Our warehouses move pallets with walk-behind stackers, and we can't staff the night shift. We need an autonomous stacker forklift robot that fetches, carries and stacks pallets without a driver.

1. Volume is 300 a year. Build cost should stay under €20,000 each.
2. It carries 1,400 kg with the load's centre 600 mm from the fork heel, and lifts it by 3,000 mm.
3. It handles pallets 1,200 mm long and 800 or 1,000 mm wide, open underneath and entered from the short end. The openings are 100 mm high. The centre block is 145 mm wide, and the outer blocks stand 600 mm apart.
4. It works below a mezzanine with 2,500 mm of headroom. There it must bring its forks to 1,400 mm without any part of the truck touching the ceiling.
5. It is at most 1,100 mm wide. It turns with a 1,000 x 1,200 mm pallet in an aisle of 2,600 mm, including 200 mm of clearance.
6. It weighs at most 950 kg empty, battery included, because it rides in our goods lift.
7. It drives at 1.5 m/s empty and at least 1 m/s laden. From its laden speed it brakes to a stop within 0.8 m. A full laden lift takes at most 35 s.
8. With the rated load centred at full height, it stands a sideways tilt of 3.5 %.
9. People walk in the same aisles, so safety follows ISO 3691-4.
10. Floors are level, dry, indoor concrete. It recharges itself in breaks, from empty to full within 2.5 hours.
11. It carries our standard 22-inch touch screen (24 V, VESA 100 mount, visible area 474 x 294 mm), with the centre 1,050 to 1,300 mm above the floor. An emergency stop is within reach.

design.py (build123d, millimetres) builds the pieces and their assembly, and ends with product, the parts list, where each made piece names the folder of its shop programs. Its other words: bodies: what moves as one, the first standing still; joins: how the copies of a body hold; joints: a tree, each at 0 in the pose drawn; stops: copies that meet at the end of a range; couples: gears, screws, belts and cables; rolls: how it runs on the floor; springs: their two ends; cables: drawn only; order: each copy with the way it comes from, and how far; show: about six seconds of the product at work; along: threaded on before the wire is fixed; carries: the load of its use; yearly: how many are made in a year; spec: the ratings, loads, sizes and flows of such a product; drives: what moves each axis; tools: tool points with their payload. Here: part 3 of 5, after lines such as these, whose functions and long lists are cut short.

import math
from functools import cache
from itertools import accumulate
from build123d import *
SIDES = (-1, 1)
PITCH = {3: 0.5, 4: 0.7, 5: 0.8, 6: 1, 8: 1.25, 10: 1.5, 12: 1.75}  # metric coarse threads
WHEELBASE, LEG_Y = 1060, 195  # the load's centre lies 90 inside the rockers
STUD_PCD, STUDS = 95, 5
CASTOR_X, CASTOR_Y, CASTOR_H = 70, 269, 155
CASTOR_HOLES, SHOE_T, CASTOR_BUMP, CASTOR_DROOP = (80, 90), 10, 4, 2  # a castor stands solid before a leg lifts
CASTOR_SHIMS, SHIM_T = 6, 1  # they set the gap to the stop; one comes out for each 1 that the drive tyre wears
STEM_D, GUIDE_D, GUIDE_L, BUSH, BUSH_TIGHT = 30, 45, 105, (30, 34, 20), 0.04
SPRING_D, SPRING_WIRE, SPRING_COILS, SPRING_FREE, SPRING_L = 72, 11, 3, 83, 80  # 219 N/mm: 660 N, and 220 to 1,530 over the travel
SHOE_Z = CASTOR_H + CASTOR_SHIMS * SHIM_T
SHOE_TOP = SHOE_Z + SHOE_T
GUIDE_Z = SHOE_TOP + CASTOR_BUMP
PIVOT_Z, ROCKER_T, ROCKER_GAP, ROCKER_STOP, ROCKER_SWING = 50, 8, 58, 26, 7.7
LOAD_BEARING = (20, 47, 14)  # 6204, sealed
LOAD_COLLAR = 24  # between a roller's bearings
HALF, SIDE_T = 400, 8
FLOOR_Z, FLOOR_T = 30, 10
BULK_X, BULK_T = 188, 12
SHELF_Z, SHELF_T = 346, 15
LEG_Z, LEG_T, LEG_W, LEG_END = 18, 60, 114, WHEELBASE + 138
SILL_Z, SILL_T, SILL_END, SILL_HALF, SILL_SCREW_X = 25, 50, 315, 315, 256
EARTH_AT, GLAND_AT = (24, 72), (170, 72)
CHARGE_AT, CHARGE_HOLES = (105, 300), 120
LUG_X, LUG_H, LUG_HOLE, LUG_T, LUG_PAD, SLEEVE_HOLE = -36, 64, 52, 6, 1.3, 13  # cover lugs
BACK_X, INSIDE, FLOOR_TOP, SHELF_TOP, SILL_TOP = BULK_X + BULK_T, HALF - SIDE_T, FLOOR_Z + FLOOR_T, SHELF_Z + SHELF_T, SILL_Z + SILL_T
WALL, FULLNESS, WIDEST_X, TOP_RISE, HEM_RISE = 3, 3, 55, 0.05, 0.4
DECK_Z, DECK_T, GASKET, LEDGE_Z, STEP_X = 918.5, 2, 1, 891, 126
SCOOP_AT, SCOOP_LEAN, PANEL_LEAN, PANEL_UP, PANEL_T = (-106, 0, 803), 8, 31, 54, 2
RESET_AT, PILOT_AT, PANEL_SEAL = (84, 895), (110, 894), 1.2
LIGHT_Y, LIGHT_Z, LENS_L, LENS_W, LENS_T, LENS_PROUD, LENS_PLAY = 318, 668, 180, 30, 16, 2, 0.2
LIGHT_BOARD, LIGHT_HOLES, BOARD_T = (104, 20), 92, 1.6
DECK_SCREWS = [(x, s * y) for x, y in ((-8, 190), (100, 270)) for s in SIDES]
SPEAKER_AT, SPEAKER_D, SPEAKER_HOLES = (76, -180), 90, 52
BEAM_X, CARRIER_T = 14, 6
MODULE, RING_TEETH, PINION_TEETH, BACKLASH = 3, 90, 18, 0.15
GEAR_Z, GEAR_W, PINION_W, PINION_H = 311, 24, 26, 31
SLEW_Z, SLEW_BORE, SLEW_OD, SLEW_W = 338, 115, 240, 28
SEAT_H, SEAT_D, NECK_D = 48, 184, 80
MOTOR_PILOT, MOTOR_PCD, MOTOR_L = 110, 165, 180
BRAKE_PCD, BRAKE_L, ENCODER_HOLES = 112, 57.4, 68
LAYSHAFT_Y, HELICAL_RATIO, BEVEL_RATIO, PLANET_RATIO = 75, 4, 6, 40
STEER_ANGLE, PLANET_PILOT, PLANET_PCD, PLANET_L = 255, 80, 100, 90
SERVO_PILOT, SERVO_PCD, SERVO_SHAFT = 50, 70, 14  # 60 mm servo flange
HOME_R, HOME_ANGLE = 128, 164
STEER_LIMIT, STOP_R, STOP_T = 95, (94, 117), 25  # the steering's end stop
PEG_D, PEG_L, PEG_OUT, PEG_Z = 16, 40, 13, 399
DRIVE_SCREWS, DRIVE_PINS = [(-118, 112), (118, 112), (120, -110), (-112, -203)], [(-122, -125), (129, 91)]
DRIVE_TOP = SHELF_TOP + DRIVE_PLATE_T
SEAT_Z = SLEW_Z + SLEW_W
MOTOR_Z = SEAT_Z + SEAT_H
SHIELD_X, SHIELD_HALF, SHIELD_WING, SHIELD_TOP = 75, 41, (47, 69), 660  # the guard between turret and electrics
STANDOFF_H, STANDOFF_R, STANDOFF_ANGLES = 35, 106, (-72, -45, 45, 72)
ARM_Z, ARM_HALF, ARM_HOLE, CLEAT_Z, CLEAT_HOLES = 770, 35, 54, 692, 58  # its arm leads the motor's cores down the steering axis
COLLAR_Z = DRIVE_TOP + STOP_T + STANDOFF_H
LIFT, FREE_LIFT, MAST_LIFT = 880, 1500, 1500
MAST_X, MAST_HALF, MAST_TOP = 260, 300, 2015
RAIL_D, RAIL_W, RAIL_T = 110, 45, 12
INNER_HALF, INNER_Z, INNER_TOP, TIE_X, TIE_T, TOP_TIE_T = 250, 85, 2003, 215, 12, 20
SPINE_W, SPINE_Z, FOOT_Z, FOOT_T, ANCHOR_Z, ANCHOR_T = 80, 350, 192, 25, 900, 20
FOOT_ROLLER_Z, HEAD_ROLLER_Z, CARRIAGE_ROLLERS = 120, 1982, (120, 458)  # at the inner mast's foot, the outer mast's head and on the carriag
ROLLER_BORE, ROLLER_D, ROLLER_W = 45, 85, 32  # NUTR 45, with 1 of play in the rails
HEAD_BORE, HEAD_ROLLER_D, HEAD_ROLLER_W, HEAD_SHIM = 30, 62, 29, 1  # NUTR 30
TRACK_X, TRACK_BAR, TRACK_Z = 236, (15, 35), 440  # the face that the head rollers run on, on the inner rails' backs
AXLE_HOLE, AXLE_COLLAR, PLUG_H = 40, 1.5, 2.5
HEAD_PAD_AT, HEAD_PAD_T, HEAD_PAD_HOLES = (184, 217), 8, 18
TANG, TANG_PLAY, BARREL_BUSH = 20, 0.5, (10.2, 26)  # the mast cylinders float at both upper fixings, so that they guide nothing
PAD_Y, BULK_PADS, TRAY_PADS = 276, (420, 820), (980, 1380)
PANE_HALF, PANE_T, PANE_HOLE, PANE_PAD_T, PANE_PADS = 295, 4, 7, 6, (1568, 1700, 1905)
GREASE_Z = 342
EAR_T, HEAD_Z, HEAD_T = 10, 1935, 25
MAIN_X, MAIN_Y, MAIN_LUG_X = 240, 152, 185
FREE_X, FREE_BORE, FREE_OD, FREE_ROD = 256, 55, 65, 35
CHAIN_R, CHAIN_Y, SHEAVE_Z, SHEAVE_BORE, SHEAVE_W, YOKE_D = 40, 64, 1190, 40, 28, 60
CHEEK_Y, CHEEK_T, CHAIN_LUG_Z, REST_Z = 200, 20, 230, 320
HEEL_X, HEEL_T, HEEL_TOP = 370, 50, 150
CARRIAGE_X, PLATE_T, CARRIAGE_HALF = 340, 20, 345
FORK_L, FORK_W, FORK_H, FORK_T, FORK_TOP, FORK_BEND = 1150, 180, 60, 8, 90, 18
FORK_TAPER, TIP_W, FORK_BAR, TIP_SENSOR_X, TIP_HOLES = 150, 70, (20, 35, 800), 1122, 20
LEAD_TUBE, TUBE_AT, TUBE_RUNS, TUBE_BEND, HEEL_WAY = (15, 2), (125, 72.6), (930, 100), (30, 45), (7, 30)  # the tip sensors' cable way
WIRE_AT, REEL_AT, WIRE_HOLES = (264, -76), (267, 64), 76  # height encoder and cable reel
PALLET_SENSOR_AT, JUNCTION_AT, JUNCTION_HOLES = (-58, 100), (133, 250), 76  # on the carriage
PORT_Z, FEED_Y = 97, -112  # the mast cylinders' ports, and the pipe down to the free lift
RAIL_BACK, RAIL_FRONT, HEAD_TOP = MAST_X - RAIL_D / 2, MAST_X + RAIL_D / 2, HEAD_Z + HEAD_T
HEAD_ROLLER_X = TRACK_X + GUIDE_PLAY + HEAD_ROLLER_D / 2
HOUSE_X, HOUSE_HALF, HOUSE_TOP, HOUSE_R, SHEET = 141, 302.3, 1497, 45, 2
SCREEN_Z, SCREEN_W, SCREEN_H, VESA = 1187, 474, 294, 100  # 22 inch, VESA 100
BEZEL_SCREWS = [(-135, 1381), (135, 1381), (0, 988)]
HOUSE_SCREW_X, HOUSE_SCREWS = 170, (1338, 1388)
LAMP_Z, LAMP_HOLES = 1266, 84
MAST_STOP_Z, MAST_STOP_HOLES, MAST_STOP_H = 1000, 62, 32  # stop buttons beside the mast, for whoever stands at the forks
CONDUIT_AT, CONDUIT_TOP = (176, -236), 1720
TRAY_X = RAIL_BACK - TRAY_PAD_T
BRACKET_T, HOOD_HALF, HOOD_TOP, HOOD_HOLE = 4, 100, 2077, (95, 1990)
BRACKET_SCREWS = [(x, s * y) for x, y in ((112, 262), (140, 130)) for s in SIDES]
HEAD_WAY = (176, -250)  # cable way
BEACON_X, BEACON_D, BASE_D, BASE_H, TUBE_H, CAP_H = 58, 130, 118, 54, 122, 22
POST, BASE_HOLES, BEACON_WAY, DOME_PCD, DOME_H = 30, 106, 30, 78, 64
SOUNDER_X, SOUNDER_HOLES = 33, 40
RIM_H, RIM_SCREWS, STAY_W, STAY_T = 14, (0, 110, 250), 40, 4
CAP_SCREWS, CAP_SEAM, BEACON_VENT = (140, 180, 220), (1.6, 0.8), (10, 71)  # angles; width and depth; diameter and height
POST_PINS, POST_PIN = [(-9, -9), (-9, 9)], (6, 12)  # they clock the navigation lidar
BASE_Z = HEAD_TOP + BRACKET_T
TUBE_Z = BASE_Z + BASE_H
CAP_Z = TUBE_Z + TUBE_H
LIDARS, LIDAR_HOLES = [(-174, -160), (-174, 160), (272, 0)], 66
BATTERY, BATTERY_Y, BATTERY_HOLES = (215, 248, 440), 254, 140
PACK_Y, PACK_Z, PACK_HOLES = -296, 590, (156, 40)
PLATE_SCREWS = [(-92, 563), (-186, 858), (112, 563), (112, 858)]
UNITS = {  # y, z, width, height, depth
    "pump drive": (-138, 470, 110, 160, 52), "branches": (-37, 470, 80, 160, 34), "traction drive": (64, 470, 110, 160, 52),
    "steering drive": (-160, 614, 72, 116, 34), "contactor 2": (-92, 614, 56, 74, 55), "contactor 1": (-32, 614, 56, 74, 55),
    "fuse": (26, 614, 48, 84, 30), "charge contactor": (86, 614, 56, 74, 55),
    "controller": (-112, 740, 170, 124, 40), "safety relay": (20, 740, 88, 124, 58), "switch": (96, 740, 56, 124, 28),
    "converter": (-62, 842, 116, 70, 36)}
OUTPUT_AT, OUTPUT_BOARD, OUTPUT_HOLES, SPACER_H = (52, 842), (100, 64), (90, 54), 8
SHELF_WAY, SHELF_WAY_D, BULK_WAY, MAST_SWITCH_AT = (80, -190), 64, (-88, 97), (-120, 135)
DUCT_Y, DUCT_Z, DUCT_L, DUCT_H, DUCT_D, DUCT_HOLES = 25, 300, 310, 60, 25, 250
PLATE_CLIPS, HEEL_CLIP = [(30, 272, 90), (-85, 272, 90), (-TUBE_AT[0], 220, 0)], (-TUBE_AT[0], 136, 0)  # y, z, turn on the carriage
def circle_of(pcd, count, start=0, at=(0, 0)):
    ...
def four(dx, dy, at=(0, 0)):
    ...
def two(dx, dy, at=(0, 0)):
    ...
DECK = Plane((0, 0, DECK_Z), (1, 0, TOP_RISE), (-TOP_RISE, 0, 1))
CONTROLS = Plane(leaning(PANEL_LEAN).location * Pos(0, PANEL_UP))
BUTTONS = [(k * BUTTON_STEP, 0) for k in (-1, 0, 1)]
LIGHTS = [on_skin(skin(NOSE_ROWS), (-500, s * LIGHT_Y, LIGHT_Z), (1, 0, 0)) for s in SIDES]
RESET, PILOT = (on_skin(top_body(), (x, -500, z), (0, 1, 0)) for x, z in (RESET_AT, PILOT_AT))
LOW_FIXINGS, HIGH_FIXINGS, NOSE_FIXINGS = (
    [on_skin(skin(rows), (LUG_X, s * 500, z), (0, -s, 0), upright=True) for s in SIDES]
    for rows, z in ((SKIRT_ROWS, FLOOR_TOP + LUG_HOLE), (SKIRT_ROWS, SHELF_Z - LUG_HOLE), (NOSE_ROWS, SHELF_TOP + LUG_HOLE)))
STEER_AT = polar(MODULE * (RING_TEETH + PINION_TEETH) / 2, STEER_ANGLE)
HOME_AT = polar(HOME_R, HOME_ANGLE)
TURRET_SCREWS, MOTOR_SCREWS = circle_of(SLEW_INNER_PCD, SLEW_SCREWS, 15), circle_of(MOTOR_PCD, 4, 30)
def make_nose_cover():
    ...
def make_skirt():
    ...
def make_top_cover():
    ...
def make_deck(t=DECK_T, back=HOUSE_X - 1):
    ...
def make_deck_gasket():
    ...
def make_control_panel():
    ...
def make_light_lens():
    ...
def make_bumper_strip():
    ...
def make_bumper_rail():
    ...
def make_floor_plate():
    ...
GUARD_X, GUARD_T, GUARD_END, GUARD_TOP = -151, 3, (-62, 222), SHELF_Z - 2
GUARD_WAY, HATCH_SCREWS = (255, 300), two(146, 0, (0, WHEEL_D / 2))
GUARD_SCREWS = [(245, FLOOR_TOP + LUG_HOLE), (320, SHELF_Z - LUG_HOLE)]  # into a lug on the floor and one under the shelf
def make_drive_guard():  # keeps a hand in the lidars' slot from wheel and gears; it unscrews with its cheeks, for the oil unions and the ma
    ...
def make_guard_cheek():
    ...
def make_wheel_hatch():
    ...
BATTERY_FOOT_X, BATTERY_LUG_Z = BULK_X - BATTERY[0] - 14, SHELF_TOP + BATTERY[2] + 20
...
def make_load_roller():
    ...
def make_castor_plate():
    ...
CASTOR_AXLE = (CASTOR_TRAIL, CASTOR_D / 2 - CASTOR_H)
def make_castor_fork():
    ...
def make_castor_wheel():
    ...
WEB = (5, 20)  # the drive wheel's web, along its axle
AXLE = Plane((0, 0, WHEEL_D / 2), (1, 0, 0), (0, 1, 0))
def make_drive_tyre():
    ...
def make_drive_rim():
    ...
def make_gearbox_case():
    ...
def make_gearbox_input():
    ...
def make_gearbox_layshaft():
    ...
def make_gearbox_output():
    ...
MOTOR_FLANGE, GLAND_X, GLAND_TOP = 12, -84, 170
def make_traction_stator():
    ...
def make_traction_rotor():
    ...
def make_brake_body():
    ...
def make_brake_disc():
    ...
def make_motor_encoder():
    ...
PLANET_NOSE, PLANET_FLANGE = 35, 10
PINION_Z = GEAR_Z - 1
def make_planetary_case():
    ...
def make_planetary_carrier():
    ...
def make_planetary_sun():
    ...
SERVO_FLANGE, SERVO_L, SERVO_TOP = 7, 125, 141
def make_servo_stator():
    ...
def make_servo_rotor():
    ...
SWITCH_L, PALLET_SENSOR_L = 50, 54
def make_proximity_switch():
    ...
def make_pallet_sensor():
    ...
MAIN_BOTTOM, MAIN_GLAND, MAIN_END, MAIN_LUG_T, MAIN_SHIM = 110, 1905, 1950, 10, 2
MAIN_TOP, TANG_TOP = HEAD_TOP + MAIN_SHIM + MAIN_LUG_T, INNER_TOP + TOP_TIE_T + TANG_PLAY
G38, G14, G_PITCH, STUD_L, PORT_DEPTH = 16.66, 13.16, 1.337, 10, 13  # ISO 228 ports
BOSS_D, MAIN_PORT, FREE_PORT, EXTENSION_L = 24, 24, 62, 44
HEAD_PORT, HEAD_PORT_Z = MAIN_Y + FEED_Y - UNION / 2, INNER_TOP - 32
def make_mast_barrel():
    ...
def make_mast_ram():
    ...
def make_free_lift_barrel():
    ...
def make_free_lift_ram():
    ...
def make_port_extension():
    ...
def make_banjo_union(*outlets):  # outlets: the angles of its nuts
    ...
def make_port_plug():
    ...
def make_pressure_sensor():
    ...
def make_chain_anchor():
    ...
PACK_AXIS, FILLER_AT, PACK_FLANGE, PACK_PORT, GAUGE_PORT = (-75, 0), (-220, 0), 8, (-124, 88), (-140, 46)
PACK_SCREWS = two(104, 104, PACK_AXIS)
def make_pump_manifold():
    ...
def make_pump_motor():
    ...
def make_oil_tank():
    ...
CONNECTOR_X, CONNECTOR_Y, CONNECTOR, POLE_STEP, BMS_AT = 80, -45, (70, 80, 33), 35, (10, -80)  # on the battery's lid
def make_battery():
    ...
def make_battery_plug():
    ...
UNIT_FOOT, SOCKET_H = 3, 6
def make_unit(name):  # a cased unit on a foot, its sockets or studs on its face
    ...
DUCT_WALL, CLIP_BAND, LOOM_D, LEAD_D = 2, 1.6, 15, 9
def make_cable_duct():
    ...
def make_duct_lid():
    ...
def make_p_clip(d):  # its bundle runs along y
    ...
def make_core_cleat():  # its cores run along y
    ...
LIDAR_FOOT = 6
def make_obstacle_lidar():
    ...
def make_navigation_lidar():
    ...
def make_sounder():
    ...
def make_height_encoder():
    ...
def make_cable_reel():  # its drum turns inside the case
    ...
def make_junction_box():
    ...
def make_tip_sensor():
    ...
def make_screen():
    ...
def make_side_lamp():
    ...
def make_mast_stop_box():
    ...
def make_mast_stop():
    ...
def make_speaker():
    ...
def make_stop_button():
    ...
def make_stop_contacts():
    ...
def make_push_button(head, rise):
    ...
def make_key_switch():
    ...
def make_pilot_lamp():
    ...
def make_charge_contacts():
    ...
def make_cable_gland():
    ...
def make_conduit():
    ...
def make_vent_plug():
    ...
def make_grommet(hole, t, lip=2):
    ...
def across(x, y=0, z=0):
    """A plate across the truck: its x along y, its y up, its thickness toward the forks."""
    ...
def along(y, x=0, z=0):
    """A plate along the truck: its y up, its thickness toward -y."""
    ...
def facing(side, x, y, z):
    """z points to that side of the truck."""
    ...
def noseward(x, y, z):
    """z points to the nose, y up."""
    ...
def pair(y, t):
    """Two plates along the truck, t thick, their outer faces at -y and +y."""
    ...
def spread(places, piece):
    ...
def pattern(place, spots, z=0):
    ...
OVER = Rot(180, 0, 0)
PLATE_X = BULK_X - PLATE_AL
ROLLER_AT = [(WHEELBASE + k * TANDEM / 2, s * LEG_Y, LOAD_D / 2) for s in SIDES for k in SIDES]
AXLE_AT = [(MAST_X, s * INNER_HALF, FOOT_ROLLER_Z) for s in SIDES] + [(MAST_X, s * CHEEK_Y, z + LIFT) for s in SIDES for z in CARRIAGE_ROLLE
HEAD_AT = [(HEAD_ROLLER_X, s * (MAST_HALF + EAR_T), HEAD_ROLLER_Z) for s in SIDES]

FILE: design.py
SHEAVE_AT = [(FREE_X, s * SHEAVE_Y, SHEAVE_Z + LIFT / 2) for s in SIDES]
EXTENSION_X = MAIN_X - MAIN_PORT - EXTENSION_L
HOME_Z, MAST_SWITCH_X, PALLET_SENSOR_X = GEAR_Z + GEAR_W + 5.5, BACK_X, HEEL_X - 3  # their faces
ANCHOR_AT = [(FREE_X + k * CHAIN_R, s * CHAIN_Y, z + ANCHOR_T) for k, z in ((-1, ANCHOR_Z), (1, CHAIN_LUG_Z + LIFT)) for s in SIDES]


def unit(name):
    return noseward(PLATE_X, *UNITS[name][:2]) * make_unit(name)


if __name__ == "__main__":
    here, carriage, ram = Pos(), Pos(0, 0, LIFT), Pos(FREE_X, 0, LIFT / 2)
    castors = [Pos(CASTOR_X, s * CASTOR_Y, CASTOR_H) for s in SIDES]
    shoes = [Pos(CASTOR_X, s * CASTOR_Y, SHOE_Z) for s in SIDES]
    guides = [Pos(CASTOR_X, s * CASTOR_Y, GUIDE_Z) for s in SIDES]
    rollers = [facing(1, *at) for at in ROLLER_AT]
    load_seats = [place * turn * Pos(0, 0, LOAD_COLLAR / 2) for place in rollers for turn in (OVER, here)]
    axles = [facing(math.copysign(1, at[1]), *at) for at in AXLE_AT]
    heads = [Plane(at, (s, 0, 0), (0, -s, 0)).location for s, at in zip(SIDES, HEAD_AT)]
    plug_ends = [p * Pos(0, 0, PLUG_Z - PLUG_L) for p in axles] + [p * Pos(0, 0, HEAD_PLUG_Z) for p in heads]
    sheaves = [facing(s, *at) for s, at in zip(SIDES, SHEAVE_AT)]
    forks = [carriage * Pos(HEEL_X, s * LEG_Y, FORK_TOP) for s in SIDES]
    tapers = [Pos(KNEE_X, s * FORK_W / 2, -FORK_T) * Rot(0, 0, -s * math.degrees(math.atan(TIP_SLOPE))) * along(FORK_T * (s < 0)) for s in SIDES]
    fixings = [p.location for p in LOW_FIXINGS] + [p.location * Rot(0, 0, 180) for p in HIGH_FIXINGS] + [p.location for p in NOSE_FIXINGS]
    motor, brake = Pos(0, 0, MOTOR_Z), Pos(0, 0, MOTOR_Z + MOTOR_L)
    steer = Pos(*STEER_AT, DRIVE_TOP) * Rot(0, 0, STEER_ANGLE)
    mesh = Rot(0, 0, 180 + STEER_ANGLE * RING_TEETH / PINION_TEETH + 180 / PINION_TEETH)
    pinion, servo = steer * mesh * Pos(0, 0, PINION_Z - DRIVE_TOP), steer * Pos(0, 0, PLANET_L)
    mains = [Pos(MAIN_X, s * MAIN_Y) for s in SIDES]
    pack = Pos(BULK_X, PACK_Y, PACK_Z)
    unions = [noseward(EXTENSION_X, MAIN_Y, PORT_Z)] + [p * Rot(0, 0, 90) for p in (mains[0] * facing(1, 0, HEAD_PORT, HEAD_PORT_Z), pack * facing(1, *PACK_PORT, 0))]
    reel, junction = Pos(*REEL_AT, SILL_TOP), carriage * noseward(CARRIAGE_X, *JUNCTION_AT)
    duct, clips = noseward(BULK_X, DUCT_Y, DUCT_Z), [noseward(BULK_X, y, z) * Rot(0, 0, turn) for y, z, turn in CLIPS]
    fork_clips = [carriage * noseward(x, y, z) * Rot(0, 0, turn) for x, spots in ((CARRIAGE_X, PLATE_CLIPS), (HEEL_X - HEEL_T, [HEEL_CLIP])) for y, z, turn in spots]
    pane = [noseward(RAIL_BACK - PANE_PAD_T - PANE_T, *at) for at in PANE_SCREWS]
    lidars = [Pos(*at, z) for at, z in zip(LIDARS, (FLOOR_TOP, FLOOR_TOP, SILL_TOP))]
    output, deck = noseward(PLATE_X, *OUTPUT_AT), DECK.offset(GASKET).location
    buttons = pattern(CONTROLS.location, BUTTONS, PANEL_T)
    lenses = [p.location * Pos(0, 0, LENS_PROUD - LENS_T) for p in LIGHTS]
    post = Pos(BEACON_X, 0, TUBE_Z + TUBE_H / 2)
    stay = post * on_rim(RIM_SCREWS[0], 0).location
    boards = [p * Pos(0, 0, -BOARD_T) * Rot(0, 0, 90 + 90 * s) for s, p in zip(SIDES, lenses)]
    boards += [post * Plane((POST_BOARD_X, s * POST / 2, 0), (0, 0, s), (0, s, 0)).location for s in SIDES]
    flanks = [facing(s, x, s * HOUSE_HALF, z) for spots in (SIDE_SCREWS, LAMP_SCREWS) for s in SIDES for x, z in spots]
    fronts = [noseward(HOUSE_X, y, z) for y, z in BEZEL_SCREWS]
    clinches = [p * Pos(0, 0, MAST_HALF - SHEET - HOUSE_HALF) * OVER for p in flanks] + [p * Pos(0, 0, -SHEET) * OVER for p in fronts]
    clinches += pattern(across(GUARD_X + GUARD_T), HATCH_SCREWS)
    mast_stops = [facing(s, HOUSE_SCREW_X, s * HOUSE_HALF, MAST_STOP_Z) for s in SIDES]
    stop_fixings = [facing(s, x, s * HOUSE_HALF, z) for s in SIDES for x, z in MAST_STOP_SCREWS]
    clinches += [p * Pos(0, 0, MAST_HALF - SHEET - HOUSE_HALF) * OVER for p in stop_fixings]
    cheeks = [noseward(GUARD_END[0] + GUARD_T, 0, 0), across(GUARD_END[0])]
    guard_fixings = [noseward(GUARD_END[0], s * y, z) * Rot(0, 0, turn) for (y, z), turn in zip(GUARD_SCREWS, (90, -90)) for s in SIDES]
    cleat = across(SHIELD_X, 0, CLEAT_Z)

    assembly = Compound(children=[
        across(BULK_X) * make_bulkhead(),  # Bulkhead-1
        Pos(0, 0, FLOOR_Z) * make_floor_plate(),  # Floor plate-1
        make_drive_guard(),  # Drive guard-1
        *spread(cheeks, make_guard_cheek()),  # Guard cheek
        *spread([p * Pos(*GUARD_WAY) for p in cheeks], make_grommet(18, GUARD_T)),  # Guard grommet
        across(GUARD_X - SHEET) * make_wheel_hatch(),  # Wheel hatch-1
        *spread([noseward(GUARD_X - SHEET, *at) for at in HATCH_SCREWS], make_button_screw(5, 8)),  # Hatch screw
        Pos(0, 0, SHELF_Z) * make_drive_shelf(),  # Drive shelf-1
        along(-INSIDE) * make_near_side(),  # Near side-1
        along(HALF) * make_far_side(),  # Far side-1
        *spread([Pos(0, 0, SHOE_TOP + SPRING_L + BULK_T) * OVER, Pos(0, 0, SHOE_TOP + SPRING_L)], make_castor_bracket()),  # Castor bracket
        *spread([p * Pos(0, 0, -WALL - LUG_PAD - LUG_T) for p in fixings], make_cover_lug()),  # Cover lug
        *spread([p * Pos(0, 0, -GUARD_T - LUG_T) for p in guard_fixings], make_cover_lug()),  # Cover lug
        *spread(guard_fixings, make_button_screw(6, 10)),  # Guard screw
        *spread([p * Pos(0, 0, -WALL - LUG_PAD) for p in fixings], make_ring(SLEEVE_HOLE, 20, 1.5)),  # Cover pad
        *spread([p * Pos(0, 0, -WALL - LUG_PAD) for p in fixings], make_cover_sleeve()),  # Cover sleeve
        across(BEAM_X) * make_deck_beam(),  # Deck beam-1
        DECK.location * Pos(0, 0, -WALL - CARRIER_T) * make_deck_carrier(),  # Deck carrier-1
        Pos(0, 0, FLOOR_Z) * make_bumper_rail(),  # Bumper rail-1
        Pos(0, 0, FLOOR_Z) * make_bumper_strip(),  # Bumper strip-1
        Pos(0, 0, SILL_Z) * make_sill(),  # Sill-1
        *spread([Pos(0, s * LEG_Y, LEG_Z) for s in SIDES], make_leg()),  # Leg
        Pos(MAST_X, -MAST_HALF, SILL_TOP) * make_outer_rail(),  # Outer rail-1
        Pos(MAST_X, MAST_HALF, SILL_TOP) * Rot(0, 0, 180) * make_outer_rail(1),  # Far outer rail-1
        *spread([across(BACK_X, s * PAD_Y, z) for z in BULK_PADS for s in SIDES], make_mast_pad()),  # Mast pad
        *spread([across(TRAY_X, s * PAD_Y, z) for z in TRAY_PADS for s in SIDES], make_tray_pad()),  # Tray pad

        *spread(pair(MAST_HALF + EAR_T, EAR_T), make_head_ear()),  # Head ear
        Pos(0, 0, HEAD_Z) * make_head_plate(),  # Head plate-1
        *spread(heads, make_head_axle()),  # Head axle
        *spread([p * Pos(0, 0, HEAD_GRIP) for p in heads], make_ring(HEAD_BORE + 0.1, HEAD_RACE, HEAD_SHIM)),  # Head shim
        *spread([p * Pos(0, 0, HEAD_GRIP + HEAD_SHIM) for p in heads], make_ring(HEAD_BORE, HEAD_RACE, HEAD_ROLLER_W)),  # Head bearing inner
        *spread([p * Pos(0, 0, HEAD_GRIP + HEAD_SHIM) for p in heads], make_track_roller(HEAD_ROLLER_D, HEAD_ROLLER_W, HEAD_RACE)),  # Head roller
        *spread([p * Pos(0, 0, HEAD_CLIP_Z) * Rot(0, 0, 180) for p in heads], make_shaft_circlip(*HEAD_GROOVE)),  # Head circlip
        *spread(plug_ends[-2:], make_head_plug()),  # Head plug
        *spread([Pos(HEAD_ROLLER_X, s * (MAST_HALF - RAIL_T / 2), HEAD_ROLLER_Z + HEAD_SPOT[1] + 20) for s in SIDES], make_set_screw(6, 20)),  # Axle screw
        *spread(pattern(here, HEAD_PADS, HEAD_TOP), make_head_pad()),  # Head pad
        *spread(pattern(here, PAD_SCREWS, HEAD_TOP + HEAD_PAD_T), make_ring(*PAD_WASHER)),  # Pad washer
        *spread(pattern(here, PAD_SCREWS, HEAD_TOP + HEAD_PAD_T + PAD_WASHER[2]), make_cap_screw(6, 20)),  # Pad screw
        *spread([across(RAIL_BACK - PANE_PAD_T, *at) for at in PANE_SCREWS], make_pane_pad()),  # Pane pad
        *spread([facing(s, MAST_X, s * MAST_HALF, GREASE_Z) for s in SIDES], make_button_screw(10, 10)),  # Grease screw
        *spread([facing(s, SILL_SCREW_X, s * SILL_HALF, SILL_Z + SILL_T / 2) for s in SIDES], make_button_screw(10, 10)),  # Sill screw
        *spread([facing(s, EARTH_AT[0], s * HALF, EARTH_AT[1]) for s in SIDES], make_button_screw(6, 16)),  # Earth screw
        *spread([facing(-s, EARTH_AT[0], s * INSIDE, EARTH_AT[1]) for s in SIDES], make_nut(6, 10, 5.2)),  # Earth nut
        *spread([facing(s, GLAND_AT[0], s * HALF, GLAND_AT[1]) for s in SIDES], make_cable_gland()),  # Cable gland
        across(BULK_X, *BULK_WAY) * make_grommet(30, BULK_T),  # Bulkhead grommet-1
        Pos(*SHELF_WAY, SHELF_Z) * make_grommet(SHELF_WAY_D, SHELF_T),  # Shelf grommet-1
        Pos(*HEAD_WAY, HEAD_Z) * make_grommet(20, HEAD_T),  # Head grommet-1
        DECK.location * Pos(*SPEAKER_AT, -WALL - CARRIER_T) * make_grommet(18, CARRIER_T, 0.8),  # Deck grommet-1
        duct * make_cable_duct(),  # Cable duct-1
        duct * make_duct_lid(),  # Duct lid-1
        clips[0] * make_p_clip(LOOM_D),  # Loom clip-1
        *spread(clips[1:], make_p_clip(LEAD_D)),  # Lead clip
        *spread([noseward(BULK_X - DUCT_WALL, *at) for at in DUCT_SCREWS] + [p * Pos(CLIP_REACH, 0, CLIP_BAND) for p in clips], make_button_screw(5, 10)),  # Loom screw

        *spread(guides, make_castor_guide()),  # Castor guide
        *spread([p * Pos(0, 0, z) for p in guides for z in (1, GUIDE_L - BUSH[2] - 1)], make_ring(BUSH[0], BUSH[1] + BUSH_TIGHT, BUSH[2])),  # Guide bush
        *spread(shoes, make_castor_shoe()),  # Castor shoe
        *spread([p * Pos(0, 0, SHOE_T) for p in shoes], make_castor_stem()),  # Castor stem
        *spread([p * Pos(0, 0, SHOE_T) for p in shoes], make_castor_spring()),  # Castor spring
        *spread([p * Pos(0, 0, SHOE_T + STEM_L) for p in shoes], make_ring(13.5, 44, 4)),  # Stem washer
        *spread([p * Pos(0, 0, SHOE_T + STEM_L + 4) for p in shoes], make_cap_screw(12, 25)),  # Stem screw
        *spread([p * Pos(0, 0, k * SHIM_T) for p in castors for k in range(CASTOR_SHIMS)], make_castor_shim()),  # Castor shim
        *spread(castors, make_castor_plate()),  # Castor plate
        *spread(castors, make_castor_fork()),  # Castor fork
        *spread([p * along(0, *CASTOR_AXLE) for p in castors], make_castor_wheel()),  # Castor wheel
        *spread([q * OVER for p in castors for q in pattern(p, four(*CASTOR_HOLES), -6)], make_cap_screw(8, 25)),  # Castor screw
        *spread([Pos(WHEELBASE, s * LEG_Y, PIVOT_Z) * p for s in SIDES for p in pair(ROCKER_GAP / 2 + ROCKER_T, ROCKER_T)], make_rocker_plate()),  # Rocker plate
        *spread([along(s * LEG_Y, WHEELBASE, PIVOT_Z) for s in SIDES], make_rocker_pin()),  # Rocker pin
        *spread([Pos(WHEELBASE, s * LEG_Y + PIN_SCREW_Y, PIVOT_Z + PIN_GROOVE[0] / 2 + 12) for s in SIDES], make_set_screw(6, 12)),  # Pin screw
        *spread([along(s * LEG_Y - LEG_W / 2 + 2, WHEELBASE + ROCKER_STOP, PIVOT_Z) for s in SIDES], make_set_screw(8, 25)),  # Rocker stop screw
        *spread(rollers, make_load_axle()),  # Load axle
        *spread(rollers, make_load_roller()),  # Load roller
        *spread(load_seats, make_ring(LOAD_BEARING[0], 28.6, LOAD_BEARING[2])),  # Load bearing inner
        *spread(load_seats, make_ring(28.7, *LOAD_BEARING[1:])),  # Load bearing outer

        make_gearbox_case(),  # Gearbox case-1
        make_gearbox_input(),  # Gearbox input-1
        Pos(0, LAYSHAFT_Y) * make_gearbox_layshaft(),  # Gearbox layshaft-1
        AXLE.location * make_gearbox_output(),  # Gearbox output-1
        AXLE.location * make_drive_rim(),  # Drive rim-1
        AXLE.location * make_drive_tyre(),  # Drive tyre-1
        *spread([p * OVER for p in pattern(AXLE.location, circle_of(STUD_PCD, STUDS), WEB[0])], make_nut(12, 18, 10.8)),  # Wheel nut
        Pos(0, 0, GEAR_Z) * make_ring_gear(),  # Ring gear-1
        Pos(*HOME_AT, GEAR_Z + GEAR_W) * make_cap_screw(4, 8),  # Home flag screw-1
        Pos(*HOME_AT, HOME_Z) * make_proximity_switch(),  # Home switch-1
        Pos(*HOME_AT, DRIVE_TOP) * Rot(0, 0, HOME_ANGLE + 30) * make_nut(12, 17, 4),  # Home nut-1
        Pos(0, 0, SLEW_Z) * make_slewing_outer_ring(),  # Slewing outer ring-1
        Pos(0, 0, SLEW_Z) * make_slewing_inner_ring(),  # Slewing inner ring-1
        Pos(0, 0, SEAT_Z) * make_motor_seat(),  # Motor seat-1
        *spread(pattern(motor, TURRET_SCREWS, -SEAT_SINK), make_cap_screw(8, 110)),  # Turret screw
        across(-SEAT_D / 2 - PEG_OUT, 0, PEG_Z) * make_dowel(PEG_D, PEG_L),  # Stop peg-1
        Pos(0, 0, SHELF_TOP) * make_drive_plate(),  # Drive plate-1
        *spread(pattern(here, DRIVE_PINS, SHELF_Z), make_dowel(10, 30)),  # Drive pin
        *spread(pattern(here, DRIVE_SCREWS, DRIVE_TOP), make_cap_screw(12, 35)),  # Drive screw
        *spread(pattern(here, OUTER_SCREWS[len(STOP_SCREWS):], DRIVE_TOP), make_cap_screw(8, 30)),  # Slewing screw
        Pos(0, 0, DRIVE_TOP) * make_steering_stop(),  # Steering stop-1
        *spread(pattern(here, STOP_SCREWS, DRIVE_TOP + STOP_T), make_cap_screw(8, 55)),  # Stop screw
        motor * make_traction_stator(),  # Traction stator-1
        motor * make_traction_rotor(),  # Traction rotor-1
        *spread(pattern(motor, MOTOR_SCREWS, MOTOR_FLANGE), make_cap_screw(8, 25)),  # Motor screw
        brake * make_brake_body(),  # Brake body-1
        brake * make_brake_disc(),  # Brake disc-1
        *spread(pattern(brake, circle_of(BRAKE_PCD, 3), BRAKE_L), make_cap_screw(6, 70)),  # Brake screw
        brake * Pos(0, 0, BRAKE_L) * make_motor_encoder(),  # Motor encoder-1
        *spread(pattern(brake, two(0, ENCODER_HOLES), BRAKE_L + 3), make_cap_screw(4, 8)),  # Encoder screw
        *spread(pattern(here, STANDOFFS, DRIVE_TOP + STOP_T), make_standoff(6, 10, STANDOFF_H, 10, 12)),  # Collar standoff
        Pos(0, 0, COLLAR_Z) * make_turret_collar(),  # Turret collar-1
        make_turret_guard(),  # Turret guard-1
        *spread(pattern(here, STANDOFFS, COLLAR_Z + GUARD_T), make_button_screw(6, 12)),  # Collar screw
        Pos(0, 0, ARM_Z) * make_grommet(ARM_HOLE, GUARD_T),  # Arm grommet-1
        cleat * make_core_cleat(),  # Core cleat-1
        *spread([p * OVER for p in pattern(cleat, two(CLEAT_HOLES, 0), -GUARD_T)], make_button_screw(4, 16)),  # Cleat screw
        steer * make_planetary_case(),  # Planetary case-1
        steer * mesh * make_planetary_carrier(),  # Planetary carrier-1
        steer * make_planetary_sun(),  # Planetary sun-1
        *spread(pattern(steer, circle_of(PLANET_PCD, 4, 45), PLANET_FLANGE), make_cap_screw(6, 20)),  # Planetary screw
        pinion * make_steering_pinion(),  # Steering pinion-1
        pinion * OVER * make_ring(*THICK_WASHER),  # Thick washer-1
        pinion * OVER * Pos(0, 0, THICK_WASHER[2]) * make_cap_screw(8, 20),  # End screw-1
        servo * make_servo_stator(),  # Steering stator-1
        servo * make_servo_rotor(),  # Steering rotor-1
        *spread(pattern(servo, circle_of(SERVO_PCD, 4, 45), SERVO_FLANGE), make_cap_screw(5, 16)),  # Servo screw

        *spread([Pos(MAST_X, s * INNER_HALF, INNER_Z) * Rot(0, 0, 90 + 90 * s) for s in SIDES], make_inner_rail()),  # Inner rail
        *spread(pattern(here, two(0, 2 * INNER_HALF + TRACK_BAR[1], (TRACK_X - TRACK_BAR[0] / 2, 0)), TRACK_Z), make_track_bar()),  # Track bar
        Pos(0, 0, INNER_TOP) * make_top_tie(),  # Top tie-1
        across(TIE_X - TIE_T) * make_bottom_tie(),  # Bottom tie-1
        *spread(pattern(across(TIE_X), RESTS), make_cap_screw(10, 12)),  # Rest screw
        Pos(TIE_X - TIE_T / 2, 0, SPINE_Z) * make_spine(),  # Spine-1
        Pos(0, 0, FOOT_Z) * make_cylinder_foot(),  # Cylinder foot-1
        Pos(0, 0, ANCHOR_Z) * make_anchor_plate(),  # Anchor plate-1
        Pos(MAIN_X, FEED_Y, ANCHOR_Z) * make_grommet(16, ANCHOR_T),  # Pipe grommet-1
        Pos(FREE_X, 0, ANCHOR_Z) * make_barrel_strap(),  # Barrel strap-1
        *spread([across(FREE_X + STRAP_X, s * STRAP_Y, ANCHOR_Z + ANCHOR_T / 2) for s in SIDES], make_cap_screw(6, 30)),  # Strap screw
        *spread(axles, make_stub_axle()),  # Stub axle
        *spread([p * Pos(0, 0, AXLE_COLLAR) for p in axles], make_ring(ROLLER_BORE, ROLLER_RACE, ROLLER_W)),  # Roller bearing inner
        *spread([p * Pos(0, 0, AXLE_COLLAR) for p in axles], make_track_roller(ROLLER_D, ROLLER_W, ROLLER_RACE)),  # Mast roller
        *spread([p * Pos(0, 0, PLUG_Z) for p in axles], make_thrust_plug()),  # Thrust plug
        *spread(plug_ends, make_plug_disc()),  # Plug disc
        *spread([p * OVER * Pos(0, 0, DISC_T + PLUG_SCREW[1]) for p in plug_ends], make_set_screw(*PLUG_SCREW)),  # Plug screw
        *spread([p * OVER * Pos(0, 0, DISC_T + 2 * PLUG_SCREW[1]) for p in plug_ends], make_set_screw(*PLUG_SCREW)),  # Jam screw
        *spread(sheaves, make_ring(SHEAVE_BORE, SHEAVE_RACE, SHEAVE_W)),  # Sheave bearing inner
        *spread(sheaves, make_chain_sheave()),  # Chain sheave
        *spread([p * Pos(0, 0, SHEAVE_W) for p in sheaves], make_shaft_circlip(*YOKE_GROOVE)),  # Shaft circlip
        *spread(mains, make_mast_barrel()),  # Mast barrel
        *spread([mains[0], mains[1] * Rot(0, 0, 180)], make_mast_ram()),  # Mast ram
        *spread([noseward(MAIN_X - MAIN_PORT, s * MAIN_Y, PORT_Z) for s in SIDES], make_port_extension()),  # Port extension
        noseward(EXTENSION_X, -MAIN_Y, PORT_Z) * make_banjo_union(90, 180),  # Banjo tee-1
        *spread(unions, make_banjo_union(0)),  # Banjo union
        facing(-1, MAIN_X, MAIN_Y - HEAD_PORT, HEAD_PORT_Z) * make_port_plug(),  # Bleed plug-1
        *spread([p * Pos(0, 0, TANG_TOP) for p in mains], make_ring(*RAM_WASHER)),  # Ram washer
        *spread([p * Pos(0, 0, TANG_TOP + RAM_WASHER[2]) for p in mains], make_button_screw(10, 20)),  # Ram screw
        *spread([Pos(MAIN_LUG_X, s * MAIN_Y, HEAD_TOP) for s in SIDES], make_ring(11, 17, MAIN_SHIM)),  # Barrel shim
        *spread([Pos(MAIN_LUG_X, s * MAIN_Y, HEAD_TOP + MAIN_SHIM) for s in SIDES], make_ring(*BARREL_BUSH, MAIN_LUG_T)),  # Barrel bush
        *spread([Pos(MAIN_LUG_X, s * MAIN_Y, MAIN_TOP) for s in SIDES], make_cap_screw(10, 25)),  # Barrel screw
        Pos(FREE_X, 0) * make_free_lift_barrel(),  # Free lift barrel-1
        Pos(FREE_X, 0, FOOT_Z) * OVER * make_ring(*THICK_WASHER),  # Thick washer-2
        Pos(FREE_X, 0, FOOT_Z - THICK_WASHER[2]) * OVER * make_cap_screw(8, 20),  # End screw-2
        ram * make_free_lift_ram(),  # Free lift ram-1
        ram * along(0, 0, SHEAVE_Z) * make_sheave_yoke(),  # Sheave yoke-1
        ram * Pos(0, 0, SHEAVE_Z + YOKE_SINK) * make_cap_screw(10, 60),  # Yoke screw-1
        *spread([Pos(*at) for at in ANCHOR_AT], make_chain_anchor()),  # Chain anchor
        *spread([Pos(*at) * Pos(0, 0, z) * Rot(0, 0, 30) for z in (0, -ANCHOR_T - 10.8) for at in ANCHOR_AT], make_nut(12, 18, 10.8)),  # Anchor nut

        carriage * across(CARRIAGE_X) * make_carriage_plate(),  # Carriage plate-1
        carriage * across(HEEL_X - HEEL_T) * make_heel_bar(),  # Heel bar-1
        *spread([carriage * p for p in pair(CHEEK_Y, CHEEK_T)], make_carriage_cheek()),  # Carriage cheek
        *spread([Pos(x, y, z - ANCHOR_T) for x, y, z in ANCHOR_AT[2:]], make_chain_lug()),  # Chain lug
        *spread(forks, make_fork()),  # Fork
        *spread([q for p in forks for q in pattern(p, two(0, FORK_W - 2 * FORK_T - FORK_BAR[0]), FORK_BAR[1] / 2 - FORK_H)], make_fork_bar()),  # Fork bar
        *spread([p * q for p in forks for q in tapers], make_tip_rib()),  # Tip rib
        *spread([carriage * Pos(HEEL_X, s * TUBE_AT[0], TUBE_AT[1]) * Rot(90 - 90 * s, 0, 0) for s in SIDES], make_lead_tube()),  # Lead tube
        *spread(fork_clips, make_p_clip(LEAD_D)),  # Lead clip
        *spread([p * Pos(CLIP_REACH, 0, CLIP_BAND) for p in fork_clips], make_button_screw(5, 10)),  # Loom screw
        *spread([p * Pos(TIP_SENSOR_X, 0, -FORK_T) for p in forks], make_tip_sensor()),  # Tip sensor
        *spread([q for p in forks for q in pattern(p, two(TIP_HOLES, 0, (TIP_SENSOR_X, 0)))], make_countersunk_screw(4, 16)),  # Tip screw
        carriage * noseward(PALLET_SENSOR_X, *PALLET_SENSOR_AT) * make_pallet_sensor(),  # Pallet sensor-1
        noseward(MAST_SWITCH_X, *MAST_SWITCH_AT) * make_proximity_switch(),  # Mast switch-1
        *spread([carriage * noseward(HEEL_X - HEEL_T, *PALLET_SENSOR_AT), noseward(BULK_X, *MAST_SWITCH_AT)], make_nut(12, 17, 4)),  # Sensor nut
        junction * make_junction_box(),  # Junction box-1
        *spread(pattern(junction, two(0, JUNCTION_HOLES), LIDAR_FOOT), make_cap_screw(5, 16)),  # Junction screw

        pack * make_pump_manifold(),  # Pump manifold-1
        pack * make_pump_motor(),  # Pump motor-1
        pack * make_oil_tank(),  # Oil tank-1
        pack * noseward(*GAUGE_PORT, 0) * make_pressure_sensor(),  # Pressure sensor-1
        *spread(pattern(pack, PACK_SCREWS, 32 + PACK_FLANGE), make_cap_screw(6, 80)),  # Pack screw
        *spread(pattern(noseward(BULK_X, PACK_Y, PACK_Z), four(*PACK_HOLES), PACK_FLANGE), make_cap_screw(8, 20)),  # Pump screw
        Pos(0, BATTERY_Y, SHELF_TOP) * make_battery(),  # Battery-1
        Pos(CONNECTOR_X, BATTERY_Y + CONNECTOR_Y, SHELF_TOP + BATTERY[2]) * make_battery_plug(),  # Battery plug-1
        *spread(pattern(here, BATTERY_FEET, SHELF_TOP + 4), make_cap_screw(8, 16)),  # Battery screw
        *spread(pattern(noseward(BULK_X, BATTERY_Y, BATTERY_LUG_Z), two(BATTERY_HOLES, 0), 4), make_cap_screw(8, 16)),  # Battery screw
        across(PLATE_X) * make_electrical_plate(),  # Electrical plate-1
        *spread([noseward(PLATE_X, *at) for at in PLATE_SCREWS], make_cap_screw(6, 16)),  # Plate screw
        unit("pump drive"),  # Pump drive-1
        unit("traction drive"),  # Traction drive-1
        unit("contactor 1"),  # Contactor-1
        unit("contactor 2"),  # Contactor-2
        unit("charge contactor"),  # Charge contactor-1
        unit("fuse"),  # Main fuse-1
        unit("branches"),  # Branch fuse block-1
        unit("steering drive"),  # Steering drive-1
        unit("converter"),  # Converter-1
        unit("controller"),  # Controller-1
        unit("safety relay"),  # Safety relay-1
        unit("switch"),  # Ethernet switch-1
        *spread([noseward(PLATE_X - UNIT_FOOT, *at) for at in UNIT_SCREWS], make_cap_screw(4, 8)),  # Unit screw
        *spread(pattern(output, four(*OUTPUT_HOLES)), make_standoff(3, 5.5, SPACER_H, 5, 6)),  # Board spacer
        output * Pos(0, 0, SPACER_H) * make_output_board(),  # Output board-1
        *spread(pattern(output, four(*OUTPUT_HOLES), SPACER_H + BOARD_T), make_cap_screw(3, 6)),  # Board screw
        *spread(lidars, make_obstacle_lidar()),  # Obstacle lidar
        Pos(*WIRE_AT, SILL_TOP) * make_height_encoder(),  # Height encoder-1
        reel * make_cable_reel(),  # Cable reel-1
        *spread([q for p in lidars for q in pattern(p, two(LIDAR_HOLES, LIDAR_HOLES), LIDAR_FOOT)], make_cap_screw(5, 16)),  # Sensor screw
        *spread(pattern(here, two(WIRE_HOLES, 0, WIRE_AT) + two(WIRE_HOLES, 0, REEL_AT), SILL_TOP + LIDAR_FOOT), make_cap_screw(5, 16)),  # Sensor screw
        facing(1, CHARGE_AT[0], HALF, CHARGE_AT[1]) * make_charge_contacts(),  # Charge contacts-1
        *spread([facing(1, x, HALF + 10, z) for x, z in two(CHARGE_HOLES, 0, CHARGE_AT)], make_button_screw(6, 16)),  # Contact screw

        make_skirt(),  # Skirt-1
        make_nose_cover(),  # Nose cover-1
        make_top_cover(),  # Top cover-1
        *spread([p * Pos(0, 0, SLEEVE_L - WALL - LUG_PAD) for p in fixings], make_button_screw(6, 12)),  # Cover screw
        DECK.location * make_deck_gasket(),  # Deck gasket-1
        deck * make_deck(),  # Deck-1
        *spread(pattern(deck, DECK_SCREWS, DECK_T), make_button_screw(5, 12)),  # Deck screw
        deck * Pos(*SPEAKER_AT, DECK_T) * make_speaker(),  # Speaker-1
        *spread(pattern(deck, four(SPEAKER_HOLES, SPEAKER_HOLES, SPEAKER_AT), DECK_T + 4), make_button_screw(4, 16)),  # Speaker screw
        CONTROLS.location * make_control_panel(),  # Control panel-1
        buttons[0] * make_stop_button(),  # Stop button-1
        buttons[0] * make_stop_contacts(),  # Stop contacts-1
        buttons[1] * make_push_button(30, 16),  # Power button-1
        buttons[2] * make_key_switch(),  # Key switch-1
        RESET.location * make_ring(22.2, 36, PANEL_SEAL),  # Reset seal-1
        RESET.offset(GASKET).location * make_push_button(36, 6),  # Reset button-1
        *spread([p * OVER for p in pattern(CONTROLS.location, BUTTONS, -WALL) + [RESET.location * Pos(0, 0, -WALL)]], make_nut(22, 26, 5)),  # Button nut
        PILOT.location * make_ring(8.1, 11, PANEL_SEAL),  # Pilot seal-1
        PILOT.offset(GASKET).location * make_pilot_lamp(),  # Pilot lamp-1
        PILOT.location * Pos(0, 0, -WALL) * OVER * make_nut(8, 13, 4),  # Pilot nut-1
        *spread(lenses, make_light_lens()),  # Light lens
        *spread(boards, make_light_board()),  # Light board
        *spread([q * OVER for p in boards[:2] for q in pattern(p, two(LIGHT_HOLES, 0))], make_cap_screw(3, 8)),  # Light screw
        *spread([q for p in boards[2:] for q in pattern(p, two(LIGHT_HOLES, 0), BOARD_T)], make_cap_screw(3, 8)),  # Light screw

        make_screen_tray(),  # Screen tray-1
        *spread([noseward(TRAY_X - SHEET, *at) for at in TRAY_SCREWS], make_button_screw(6, 10)),  # Tray screw
        across(TRAY_X - SHEET, 0, SCREEN_Z) * make_screen(),  # Screen-1
        *spread(pattern(across(TRAY_X, 0, SCREEN_Z), four(VESA, VESA)), make_button_screw(4, 8)),  # Screen screw
        make_housing_band(),  # Housing band-1
        across(HOUSE_X) * make_housing_front(),  # Housing front-1
        across(HOUSE_X - SHEET) * make_bezel(),  # Bezel-1
        *spread(clinches, make_clinch_nut()),  # Clinch nut
        *spread(flanks[:4] + [p * Pos(0, 0, SHEET) for p in fronts], make_button_screw(5, 8)),  # Housing screw

        *spread([facing(s, HOUSE_SCREW_X, s * HOUSE_HALF, LAMP_Z) for s in SIDES], make_side_lamp()),  # Side lamp
        *spread([p * Pos(0, 0, 8) for p in flanks[4:]], make_button_screw(5, 16)),  # Lamp screw
        *spread(mast_stops, make_mast_stop_box()),  # Mast stop box
        *spread(mast_stops, make_mast_stop()),  # Mast stop
        *spread([p * Pos(0, 0, 8) for p in stop_fixings], make_button_screw(5, 16)),  # Mast stop screw
        Pos(*CONDUIT_AT, HOUSE_TOP) * make_conduit(),  # Conduit-1
        Pos(*CONDUIT_AT, HOUSE_TOP - SHEET) * Rot(180, 0, 30) * make_nut(25, 30, 6),  # Conduit nut-1
        across(RAIL_BACK - PANE_PAD_T - PANE_T) * make_mast_guard(),  # Mast guard-1
        *spread(pane, make_ring(5.3, 10, 1)),  # Pane washer
        *spread([p * Pos(0, 0, 1) for p in pane], make_button_screw(5, 10)),  # Pane screw

        Pos(0, 0, HEAD_TOP) * make_lidar_bracket(),  # Lidar bracket-1
        *spread(pattern(here, BRACKET_SCREWS, BASE_Z), make_cap_screw(6, 16)),  # Bracket screw
        make_hood(),  # Hood-1
        across(BACK_X - SHEET) * make_hood_back(),  # Hood back-1
        along(SHEET - HOOD_HALF, *HOOD_HOLE) * make_grommet(18, SHEET),  # Hood grommet-1
        Pos(SOUNDER_X, 0, HEAD_TOP) * make_sounder(),  # Sounder-1
        *spread(pattern(here, two(0, SOUNDER_HOLES, (SOUNDER_X, 0)), BASE_Z), make_cap_screw(4, 10)),  # Sounder screw
        Pos(BEACON_X, 0, BASE_Z) * make_beacon_base(),  # Beacon base-1
        *spread([p * OVER for p in pattern(here, two(0, BASE_HOLES, (BEACON_X, 0)), HEAD_TOP)], make_button_screw(5, 12)),  # Base screw
        Pos(BEACON_X, 0, TUBE_Z) * make_beacon_tube(),  # Beacon tube-1
        Pos(BEACON_X, 0, TUBE_Z) * on_rim(180, BEACON_VENT[1]).location * make_vent_plug(),  # Beacon vent-1
        *spread([Pos(BEACON_X, 0, z) for z in (TUBE_Z, CAP_Z - FOAM_T)], make_ring(BEACON_D - 2 * TUBE_WALL, BEACON_D, FOAM_T)),  # Beacon seal
        post * make_beacon_post(),  # Beacon post-1
        *spread([post * turn * Pos(0, 0, POST_H / 2 + 9) for turn in (OVER, here)], make_cap_screw(8, 20)),  # Post screw
        *spread([q for s in SIDES for q in pattern(post, POST_PINS, (s * POST_H - POST_PIN[1]) / 2)], make_dowel(*POST_PIN)),  # Post pin
        stay * make_beacon_stay(),  # Beacon stay-1
        *spread(pattern(stay, two(0, STAY_HOLES), STAY_T), make_button_screw(5, 12)),  # Stay screw
        *spread([post * on_rim(angle, -STAY_HOLES / 2).location for angle in RIM_SCREWS[1:]], make_button_screw(5, 8)),  # Rim screw
        *spread([post * on_rim(angle, STAY_HOLES / 2).location for angle in CAP_SCREWS], make_button_screw(5, 8)),  # Rim screw
        Pos(BEACON_X, 0, CAP_Z) * make_lidar_seat(),  # Lidar seat-1
        Pos(BEACON_X, 0, CAP_Z + CAP_H) * make_navigation_lidar(),  # Navigation lidar-1
        *spread(pattern(Pos(BEACON_X, 0, CAP_Z + CAP_H), DOME_SCREWS, 3), make_cap_screw(4, 10)),  # Lidar screw
    ])


# ---------------------------------------------------------------- Product

UP, DOWN, NOSE, FORKS, NEAR, FAR = [0, 0, 1], [0, 0, -1], [-1, 0, 0], [1, 0, 0], [0, -1, 0], [0, 1, 0]
S355, DC01, ALU = "structural steel S355", "steel DC01", "aluminium 6061-T6"
DARK, WHITE, BLACK = "#30343c paint", "#f0f0ee paint", "black plastic"


def some(name, first, last=None):
    """Copies 1 to first, or first to last."""
    return [f"{name}-{k}" for k in (range(1, first + 1) if last is None else range(first, last + 1))]


def one(*names):
    return [f"{name}-1" for name in names]


def made(material, finish, *names):
    return {name: {"folder": name.lower().replace(" ", "_"), "material": material, "finish": finish} for name in names}


def bought(name, material, finish, grams, threads=(), **more):
    return {"bought": name, "material": material, "finish": finish, "grams": grams, **({"threads": threads} if threads else {}), **more}


def threads(d, z0, z1, spots=((0, 0),), male=False, pitch=None):
    return [{"male": male, "d": d, "pitch": pitch or PITCH[d], "from": [x, y, z0], "to": [x, y, z1]} for x, y in spots]


def port(mouth, way, d=G38):
    return [{"male": False, "d": d, "pitch": G_PITCH, "from": list(mouth), "to": list(Vector(mouth) + Vector(way) * PORT_DEPTH)}]


GEARBOX = "helical-bevel wheel gearbox 24:1, 400 N m, with bearings and oil seals"
PLANETARY = "planetary gearbox 80 mm, 40:1, 110 N m"
TRACTION = "traction servo motor 24 V 1250 W, 3000 rpm, keyed shaft at both ends"
SERVO = "steering servo motor 24 V 400 W, 60 mm flange, with absolute encoder"
BRAKE = "spring-applied brake 12 N m, 24 V, bore 20, 128 x 57.4, flange"  # 2.5 kN at the tyre: it neither skids laden nor tips the empty truck
SLEWING = "sealed crossed roller slewing bearing 115 x 240 x 28, outer ring tapped, static 135 kN"
MAST_CYLINDER = "single-acting hydraulic cylinder, feed-through plunger 25 x 1500, 250 bar, with hose-burst valve"
FREE_CYLINDER = "single-acting hydraulic cylinder 55/35 x 750, 250 bar, with hose-burst valve"
POWER_PACK = "hydraulic power pack 24 V 3000 W, 12 l/min, relief 200 bar, check and proportional lowering valves, 6 l tank"
CASTOR = "swivel castor, top plate 110 x 120, 115 x 55 polyurethane, 500 kg"
DRIVE_WHEEL = "polyurethane drive wheel 230 x 75, five holes, 1200 kg"
TRACK_ROLLER = "sealed track roller bearing 45 x 85 x 32, cylindrical tread, greased for life, static 69 kN"  # each carries up to 15 kN
HEAD_ROLLER = "sealed track roller bearing 30 x 62 x 29, cylindrical tread, greased for life, static 50 kN"  # 2.7 kN with the mast in, 14 at full lift
CHAIN_PULLEY = "sealed leaf chain pulley bearing 40 x 68 x 28, flanges 88, greased for life, static 45 kN"  # each carries 15 kN
LITHIUM = "LiFePO4 battery 24 V 180 Ah in a steel case, with protection board (BMS), thermistor, CAN and a two-pole connector pair, 350 A, 500 A peak, held together by its sprung contacts"
SENSOR_NUT = bought("lock nut M12 x 1 of the proximity sensor", "brass", "nickel", 5, threads(12, 0, 4, pitch=1))
DUCT = "wiring duct 25 x 60 with lid, cut to length"
PORT_STUD = threads(G38, -STUD_L, 0, male=True, pitch=G_PITCH)
STOP = "latching mushroom emergency stop 22 mm for panels to 8 mm, 2 NC"
MAST_STOP = "surface-mounted latching emergency stop 84 x 44 x 52, 2 NC, cable entry at the back"
BUTTON_THREAD = threads(22, -16, -0.5, male=True, pitch=1.5)
STANDARD = {
    "ISO4762 M3x6": ["Board screw"], "ISO4762 M3x8": ["Light screw"], "ISO4762 M4x8": ["Home flag screw", "Encoder screw", "Unit screw"],
    "ISO4762 M4x10": ["Sounder screw", "Lidar screw"], "ISO4762 M5x16": ["Servo screw", "Sensor screw", "Junction screw"], "ISO4762 M6x16": ["Plate screw", "Bracket screw"],
    "ISO4762 M6x20": ["Planetary screw", "Pad screw"], "ISO4762 M6x30": ["Strap screw"], "ISO4762 M6x70": ["Brake screw"], "ISO4762 M8x16": ["Battery screw"],
    "ISO4762 M8x20": ["Pump screw", "Post screw", "End screw"], "ISO4762 M8x25": ["Motor screw", "Castor screw"], "ISO4762 M8x30": ["Slewing screw"],
    "ISO4762 M8x55": ["Stop screw"], "ISO4762 M8x110": ["Turret screw"],
    "ISO4762 M6x80": ["Pack screw"], "ISO4762 M10x12": ["Rest screw"], "ISO4762 M10x25": ["Barrel screw"], "ISO4762 M10x60": ["Yoke screw"],
    "ISO4762 M12x25": ["Stem screw"], "ISO4762 M12x35": ["Drive screw"], "ISO4032 M6": ["Earth nut"], "ISO7380 M4x8": ["Screen screw"], "ISO7380 M4x16": ["Speaker screw", "Cleat screw"],
    "ISO7380 M5x8": ["Housing screw", "Hatch screw", "Rim screw"], "ISO7380 M5x10": ["Loom screw", "Pane screw"],
    "ISO7380 M5x12": ["Deck screw", "Base screw", "Stay screw"], "ISO7380 M5x16": ["Lamp screw", "Mast stop screw"],
    "ISO7380 M6x10": ["Tray screw", "Guard screw"], "ISO7380 M6x12": ["Cover screw", "Collar screw"], "ISO7380 M6x16": ["Earth screw", "Contact screw"],
    "ISO7380 M10x10": ["Grease screw", "Sill screw"], "ISO7380 M10x20": ["Ram screw"], "ISO10642 M4x16": ["Tip screw"], "ISO7089 M6": ["Pad washer"],
    "ISO4026 M6x12": ["Pin screw"], "ISO4026 M6x20": ["Axle screw"], "ISO4026 M8x25": ["Rocker stop screw"], "ISO4026 M12x16": ["Plug screw", "Jam screw"],
    "ISO2338 6x12": ["Post pin"], "ISO2338 10x30": ["Drive pin"], "ISO2338 16x40": ["Stop peg"],
    "ISO4032 M12": ["Wheel nut", "Anchor nut"], "CLINCH M5": ["Clinch nut"], "NYLON M5": ["Pane washer"],
    "BEARING 6204": ["Load bearing inner", "Load bearing outer"]}

pieces = {
    **made(S355, DARK, "Bulkhead", "Floor plate", "Drive shelf", "Near side", "Far side", "Castor bracket", "Cover lug", "Deck beam", "Deck carrier",
           "Bumper rail", "Sill", "Leg", "Outer rail", "Mast pad", "Head ear", "Head plate", "Inner rail", "Top tie", "Bottom tie", "Spine", "Cylinder foot",
           "Anchor plate", "Stub axle", "Heel bar", "Carriage plate", "Carriage cheek", "Chain lug", "Fork", "Fork bar", "Tip rib", "Drive guard",
           "Guard cheek", "Tray pad", "Pane pad", "Castor guide", "Castor shoe", "Castor stem", "Far outer rail", "Track bar"),
    **made("mild steel S235", DARK, "Lead tube"),
    **made(DC01, DARK, "Wheel hatch", "Turret collar", "Turret guard"),
    **made("spring steel", "blackened spring steel", "Castor spring"),
    **made(S355, "zinc steel", "Rocker plate", "Barrel strap", "Drive plate", "Steering stop", "Castor shim", "Plug disc"),
    **made("alloy steel 42CrMo4", "blackened steel", "Rocker pin", "Load axle", "Ring gear", "Steering pinion"),
    **made("steel C45", "blackened steel", "Sheave yoke", "Head axle"),
    **made("acetal (POM)", "white plastic", "Thrust plug", "Head plug"),
    **made("acetal (POM)", BLACK, "Head pad"),
    **made(ALU, "aluminium", "Motor seat", "Beacon post", "Electrical plate"),
    **made(ALU, "#18181c paint", "Beacon base", "Lidar seat"),
    **made("mild steel S235", "#18181c paint", "Beacon stay"),
    **made("PC", "clear", "Mast guard"),
    **made("ABS", "#f0f0ee plastic", "Nose cover", "Top cover"),
    **made("ABS", "#30343c plastic", "Skirt"),
    **made("acrylic", "#6fa8ff plastic", "Beacon tube"),
    **made("acrylic", "#9fd4ff plastic", "Light lens"),
    **made(DC01, "#222426 paint", "Deck", "Control panel"),
    **made(DC01, WHITE, "Screen tray", "Housing band", "Housing front", "Hood", "Hood back"),
    **made("mild steel S235", WHITE, "Lidar bracket"),
    **made(DC01, "#2f4fb0 paint", "Bezel"),
    **made("rubber EPDM", "black rubber", "Deck gasket"),
    **made("FR4", "green", "Output board", "Light board"),
    **{name: {"bought": size, **({"finish": "zinc steel"} if "ISO" in size else {})} for size, names in STANDARD.items() for name in names},
    "Bumper strip": bought("self-adhesive safety edge 30 x 38, two-channel switch strip, cut to length", "rubber EPDM", "black rubber", 1100),
    "Cover pad": bought("self-adhesive rubber pad 20 x 1.5 with a hole", "rubber EPDM", "black rubber", 0.3),
    "Cover sleeve": bought("flanged compression limiter sleeve for M6, 11 x 5.5", "steel", "zinc steel", 3.8),
    "Cable gland": bought("brass cable gland M12 x 1.5", "brass", "nickel", 14, threads(12, -8, 0, male=True, pitch=1.5)),
    "Guide bush": bought("PTFE-lined plain bush 30 x 34 x 20", "steel", "grey plastic", 30),
    "Stem washer": bought("extra large washer ISO 7094 M12, 13.5 x 44 x 4", "steel", "zinc steel", 43),
    "Castor plate": bought(CASTOR, "steel", "zinc steel", 870),
    "Castor fork": bought(CASTOR, "steel", "zinc steel", 950),
    "Castor wheel": bought(CASTOR, "polyurethane on cast iron", "#a8481e plastic", 1700),
    "Load roller": bought("polyurethane load roller 80 x 54 for two 6204, 600 kg", "polyurethane on steel", "#a8481e plastic", 620),
    "Gearbox case": bought(GEARBOX, "cast iron", "grey paint", 14500, threads(8, GEAR_Z, GEAR_Z - 19, TURRET_SCREWS)),
    "Gearbox input": bought(GEARBOX, "hardened steel", "steel", 900),
    "Gearbox layshaft": bought(GEARBOX, "hardened steel", "steel", 2100),
    "Gearbox output": bought(GEARBOX, "hardened steel", "steel", 4200, threads(12, -10, 12, circle_of(STUD_PCD, STUDS), male=True)),
    "Drive rim": bought(DRIVE_WHEEL, "cast iron", "black paint", 5300),
    "Drive tyre": bought(DRIVE_WHEEL, "polyurethane", "#a8481e plastic", 1350),
    "Home nut": SENSOR_NUT,
    "Sensor nut": SENSOR_NUT,
    "Home switch": bought("inductive proximity sensor M12 x 50, 24 V", "brass", "nickel", 35, threads(12, 0, SWITCH_L, male=True, pitch=1)),
    "Mast switch": bought("inductive safety sensor M12 x 50, 24 V, two OSSD outputs, PL d", "brass", "nickel", 35, threads(12, 0, SWITCH_L, male=True, pitch=1)),
    "Pallet sensor": bought("diffuse photoelectric sensor M12, 24 V", "brass", "nickel", 25, threads(12, 0, PALLET_SENSOR_L, male=True, pitch=1)),
    "Slewing outer ring": bought(SLEWING, "bearing steel", "ground steel", 3971, threads(8, SLEW_W, 0, OUTER_SCREWS)),
    "Slewing inner ring": bought(SLEWING, "bearing steel", "ground steel", 2829),
    "Traction stator": bought(TRACTION, "steel", "black paint", 9500, threads(6, MOTOR_L, MOTOR_L - 15, circle_of(BRAKE_PCD, 3))),
    "Traction rotor": bought(TRACTION, "steel", "steel", 4000),
    "Brake body": bought(BRAKE, "mild steel S235", "zinc steel", 3200, threads(4, BRAKE_L, BRAKE_L - 8, two(0, ENCODER_HOLES))),
    "Brake disc": bought(BRAKE, "steel", "black linings", 255),
    "Motor encoder": bought("hollow-shaft safety encoder 56 mm, two outputs, 5 V, PL d", "aluminium", BLACK, 150),
    "Planetary case": bought(PLANETARY, "steel", "blackened steel", 1900, threads(5, PLANET_L, PLANET_L - 12, circle_of(SERVO_PCD, 4, 45))),
    "Planetary carrier": bought(PLANETARY, "hardened steel", "steel", 900, threads(8, PINION_Z - DRIVE_TOP + 0.5, PINION_Z - DRIVE_TOP + 20)),
    "Planetary sun": bought(PLANETARY, "hardened steel", "steel", 150),
    "Thick washer": bought("hardened washer DIN 6340 M8, 8.4 x 23 x 4", "hardened steel", "blackened steel", 11),
    "Steering stator": bought(SERVO, "aluminium", "black paint", 1100),
    "Steering rotor": bought(SERVO, "steel", "steel", 400),
    "Roller bearing inner": bought(TRACK_ROLLER, "bearing steel", "ground steel", 250),
    "Mast roller": bought(TRACK_ROLLER, "bearing steel", "ground steel", 610),
    "Head bearing inner": bought(HEAD_ROLLER, "bearing steel", "ground steel", 140),
    "Head roller": bought(HEAD_ROLLER, "bearing steel", "ground steel", 325),
    "Head shim": bought("shim ring DIN 988 30 x 42 x 1", "steel", "steel", 5),
    "Head circlip": bought("shaft circlip DIN 471 30 x 1.5, groove 28.6 x 1.6", "spring steel", "blackened spring steel", 3.5, flexible=True),
    "Sheave bearing inner": bought(CHAIN_PULLEY, "bearing steel", "ground steel", 190),
    "Chain sheave": bought(CHAIN_PULLEY, "bearing steel", "ground steel", 370),
    "Shaft circlip": bought("shaft circlip DIN 471 40 x 1.75, groove 37.5 x 1.85", "spring steel", "blackened spring steel", 6, flexible=True),
    "Ram washer": bought("large washer ISO 7093 M10, 10.5 x 30 x 2.5", "steel", "zinc steel", 12),
    "Barrel bush": bought("bonded rubber bush 10 x 26 x 10 with steel sleeves, 250 N/mm", "rubber on steel", "black rubber", 16),
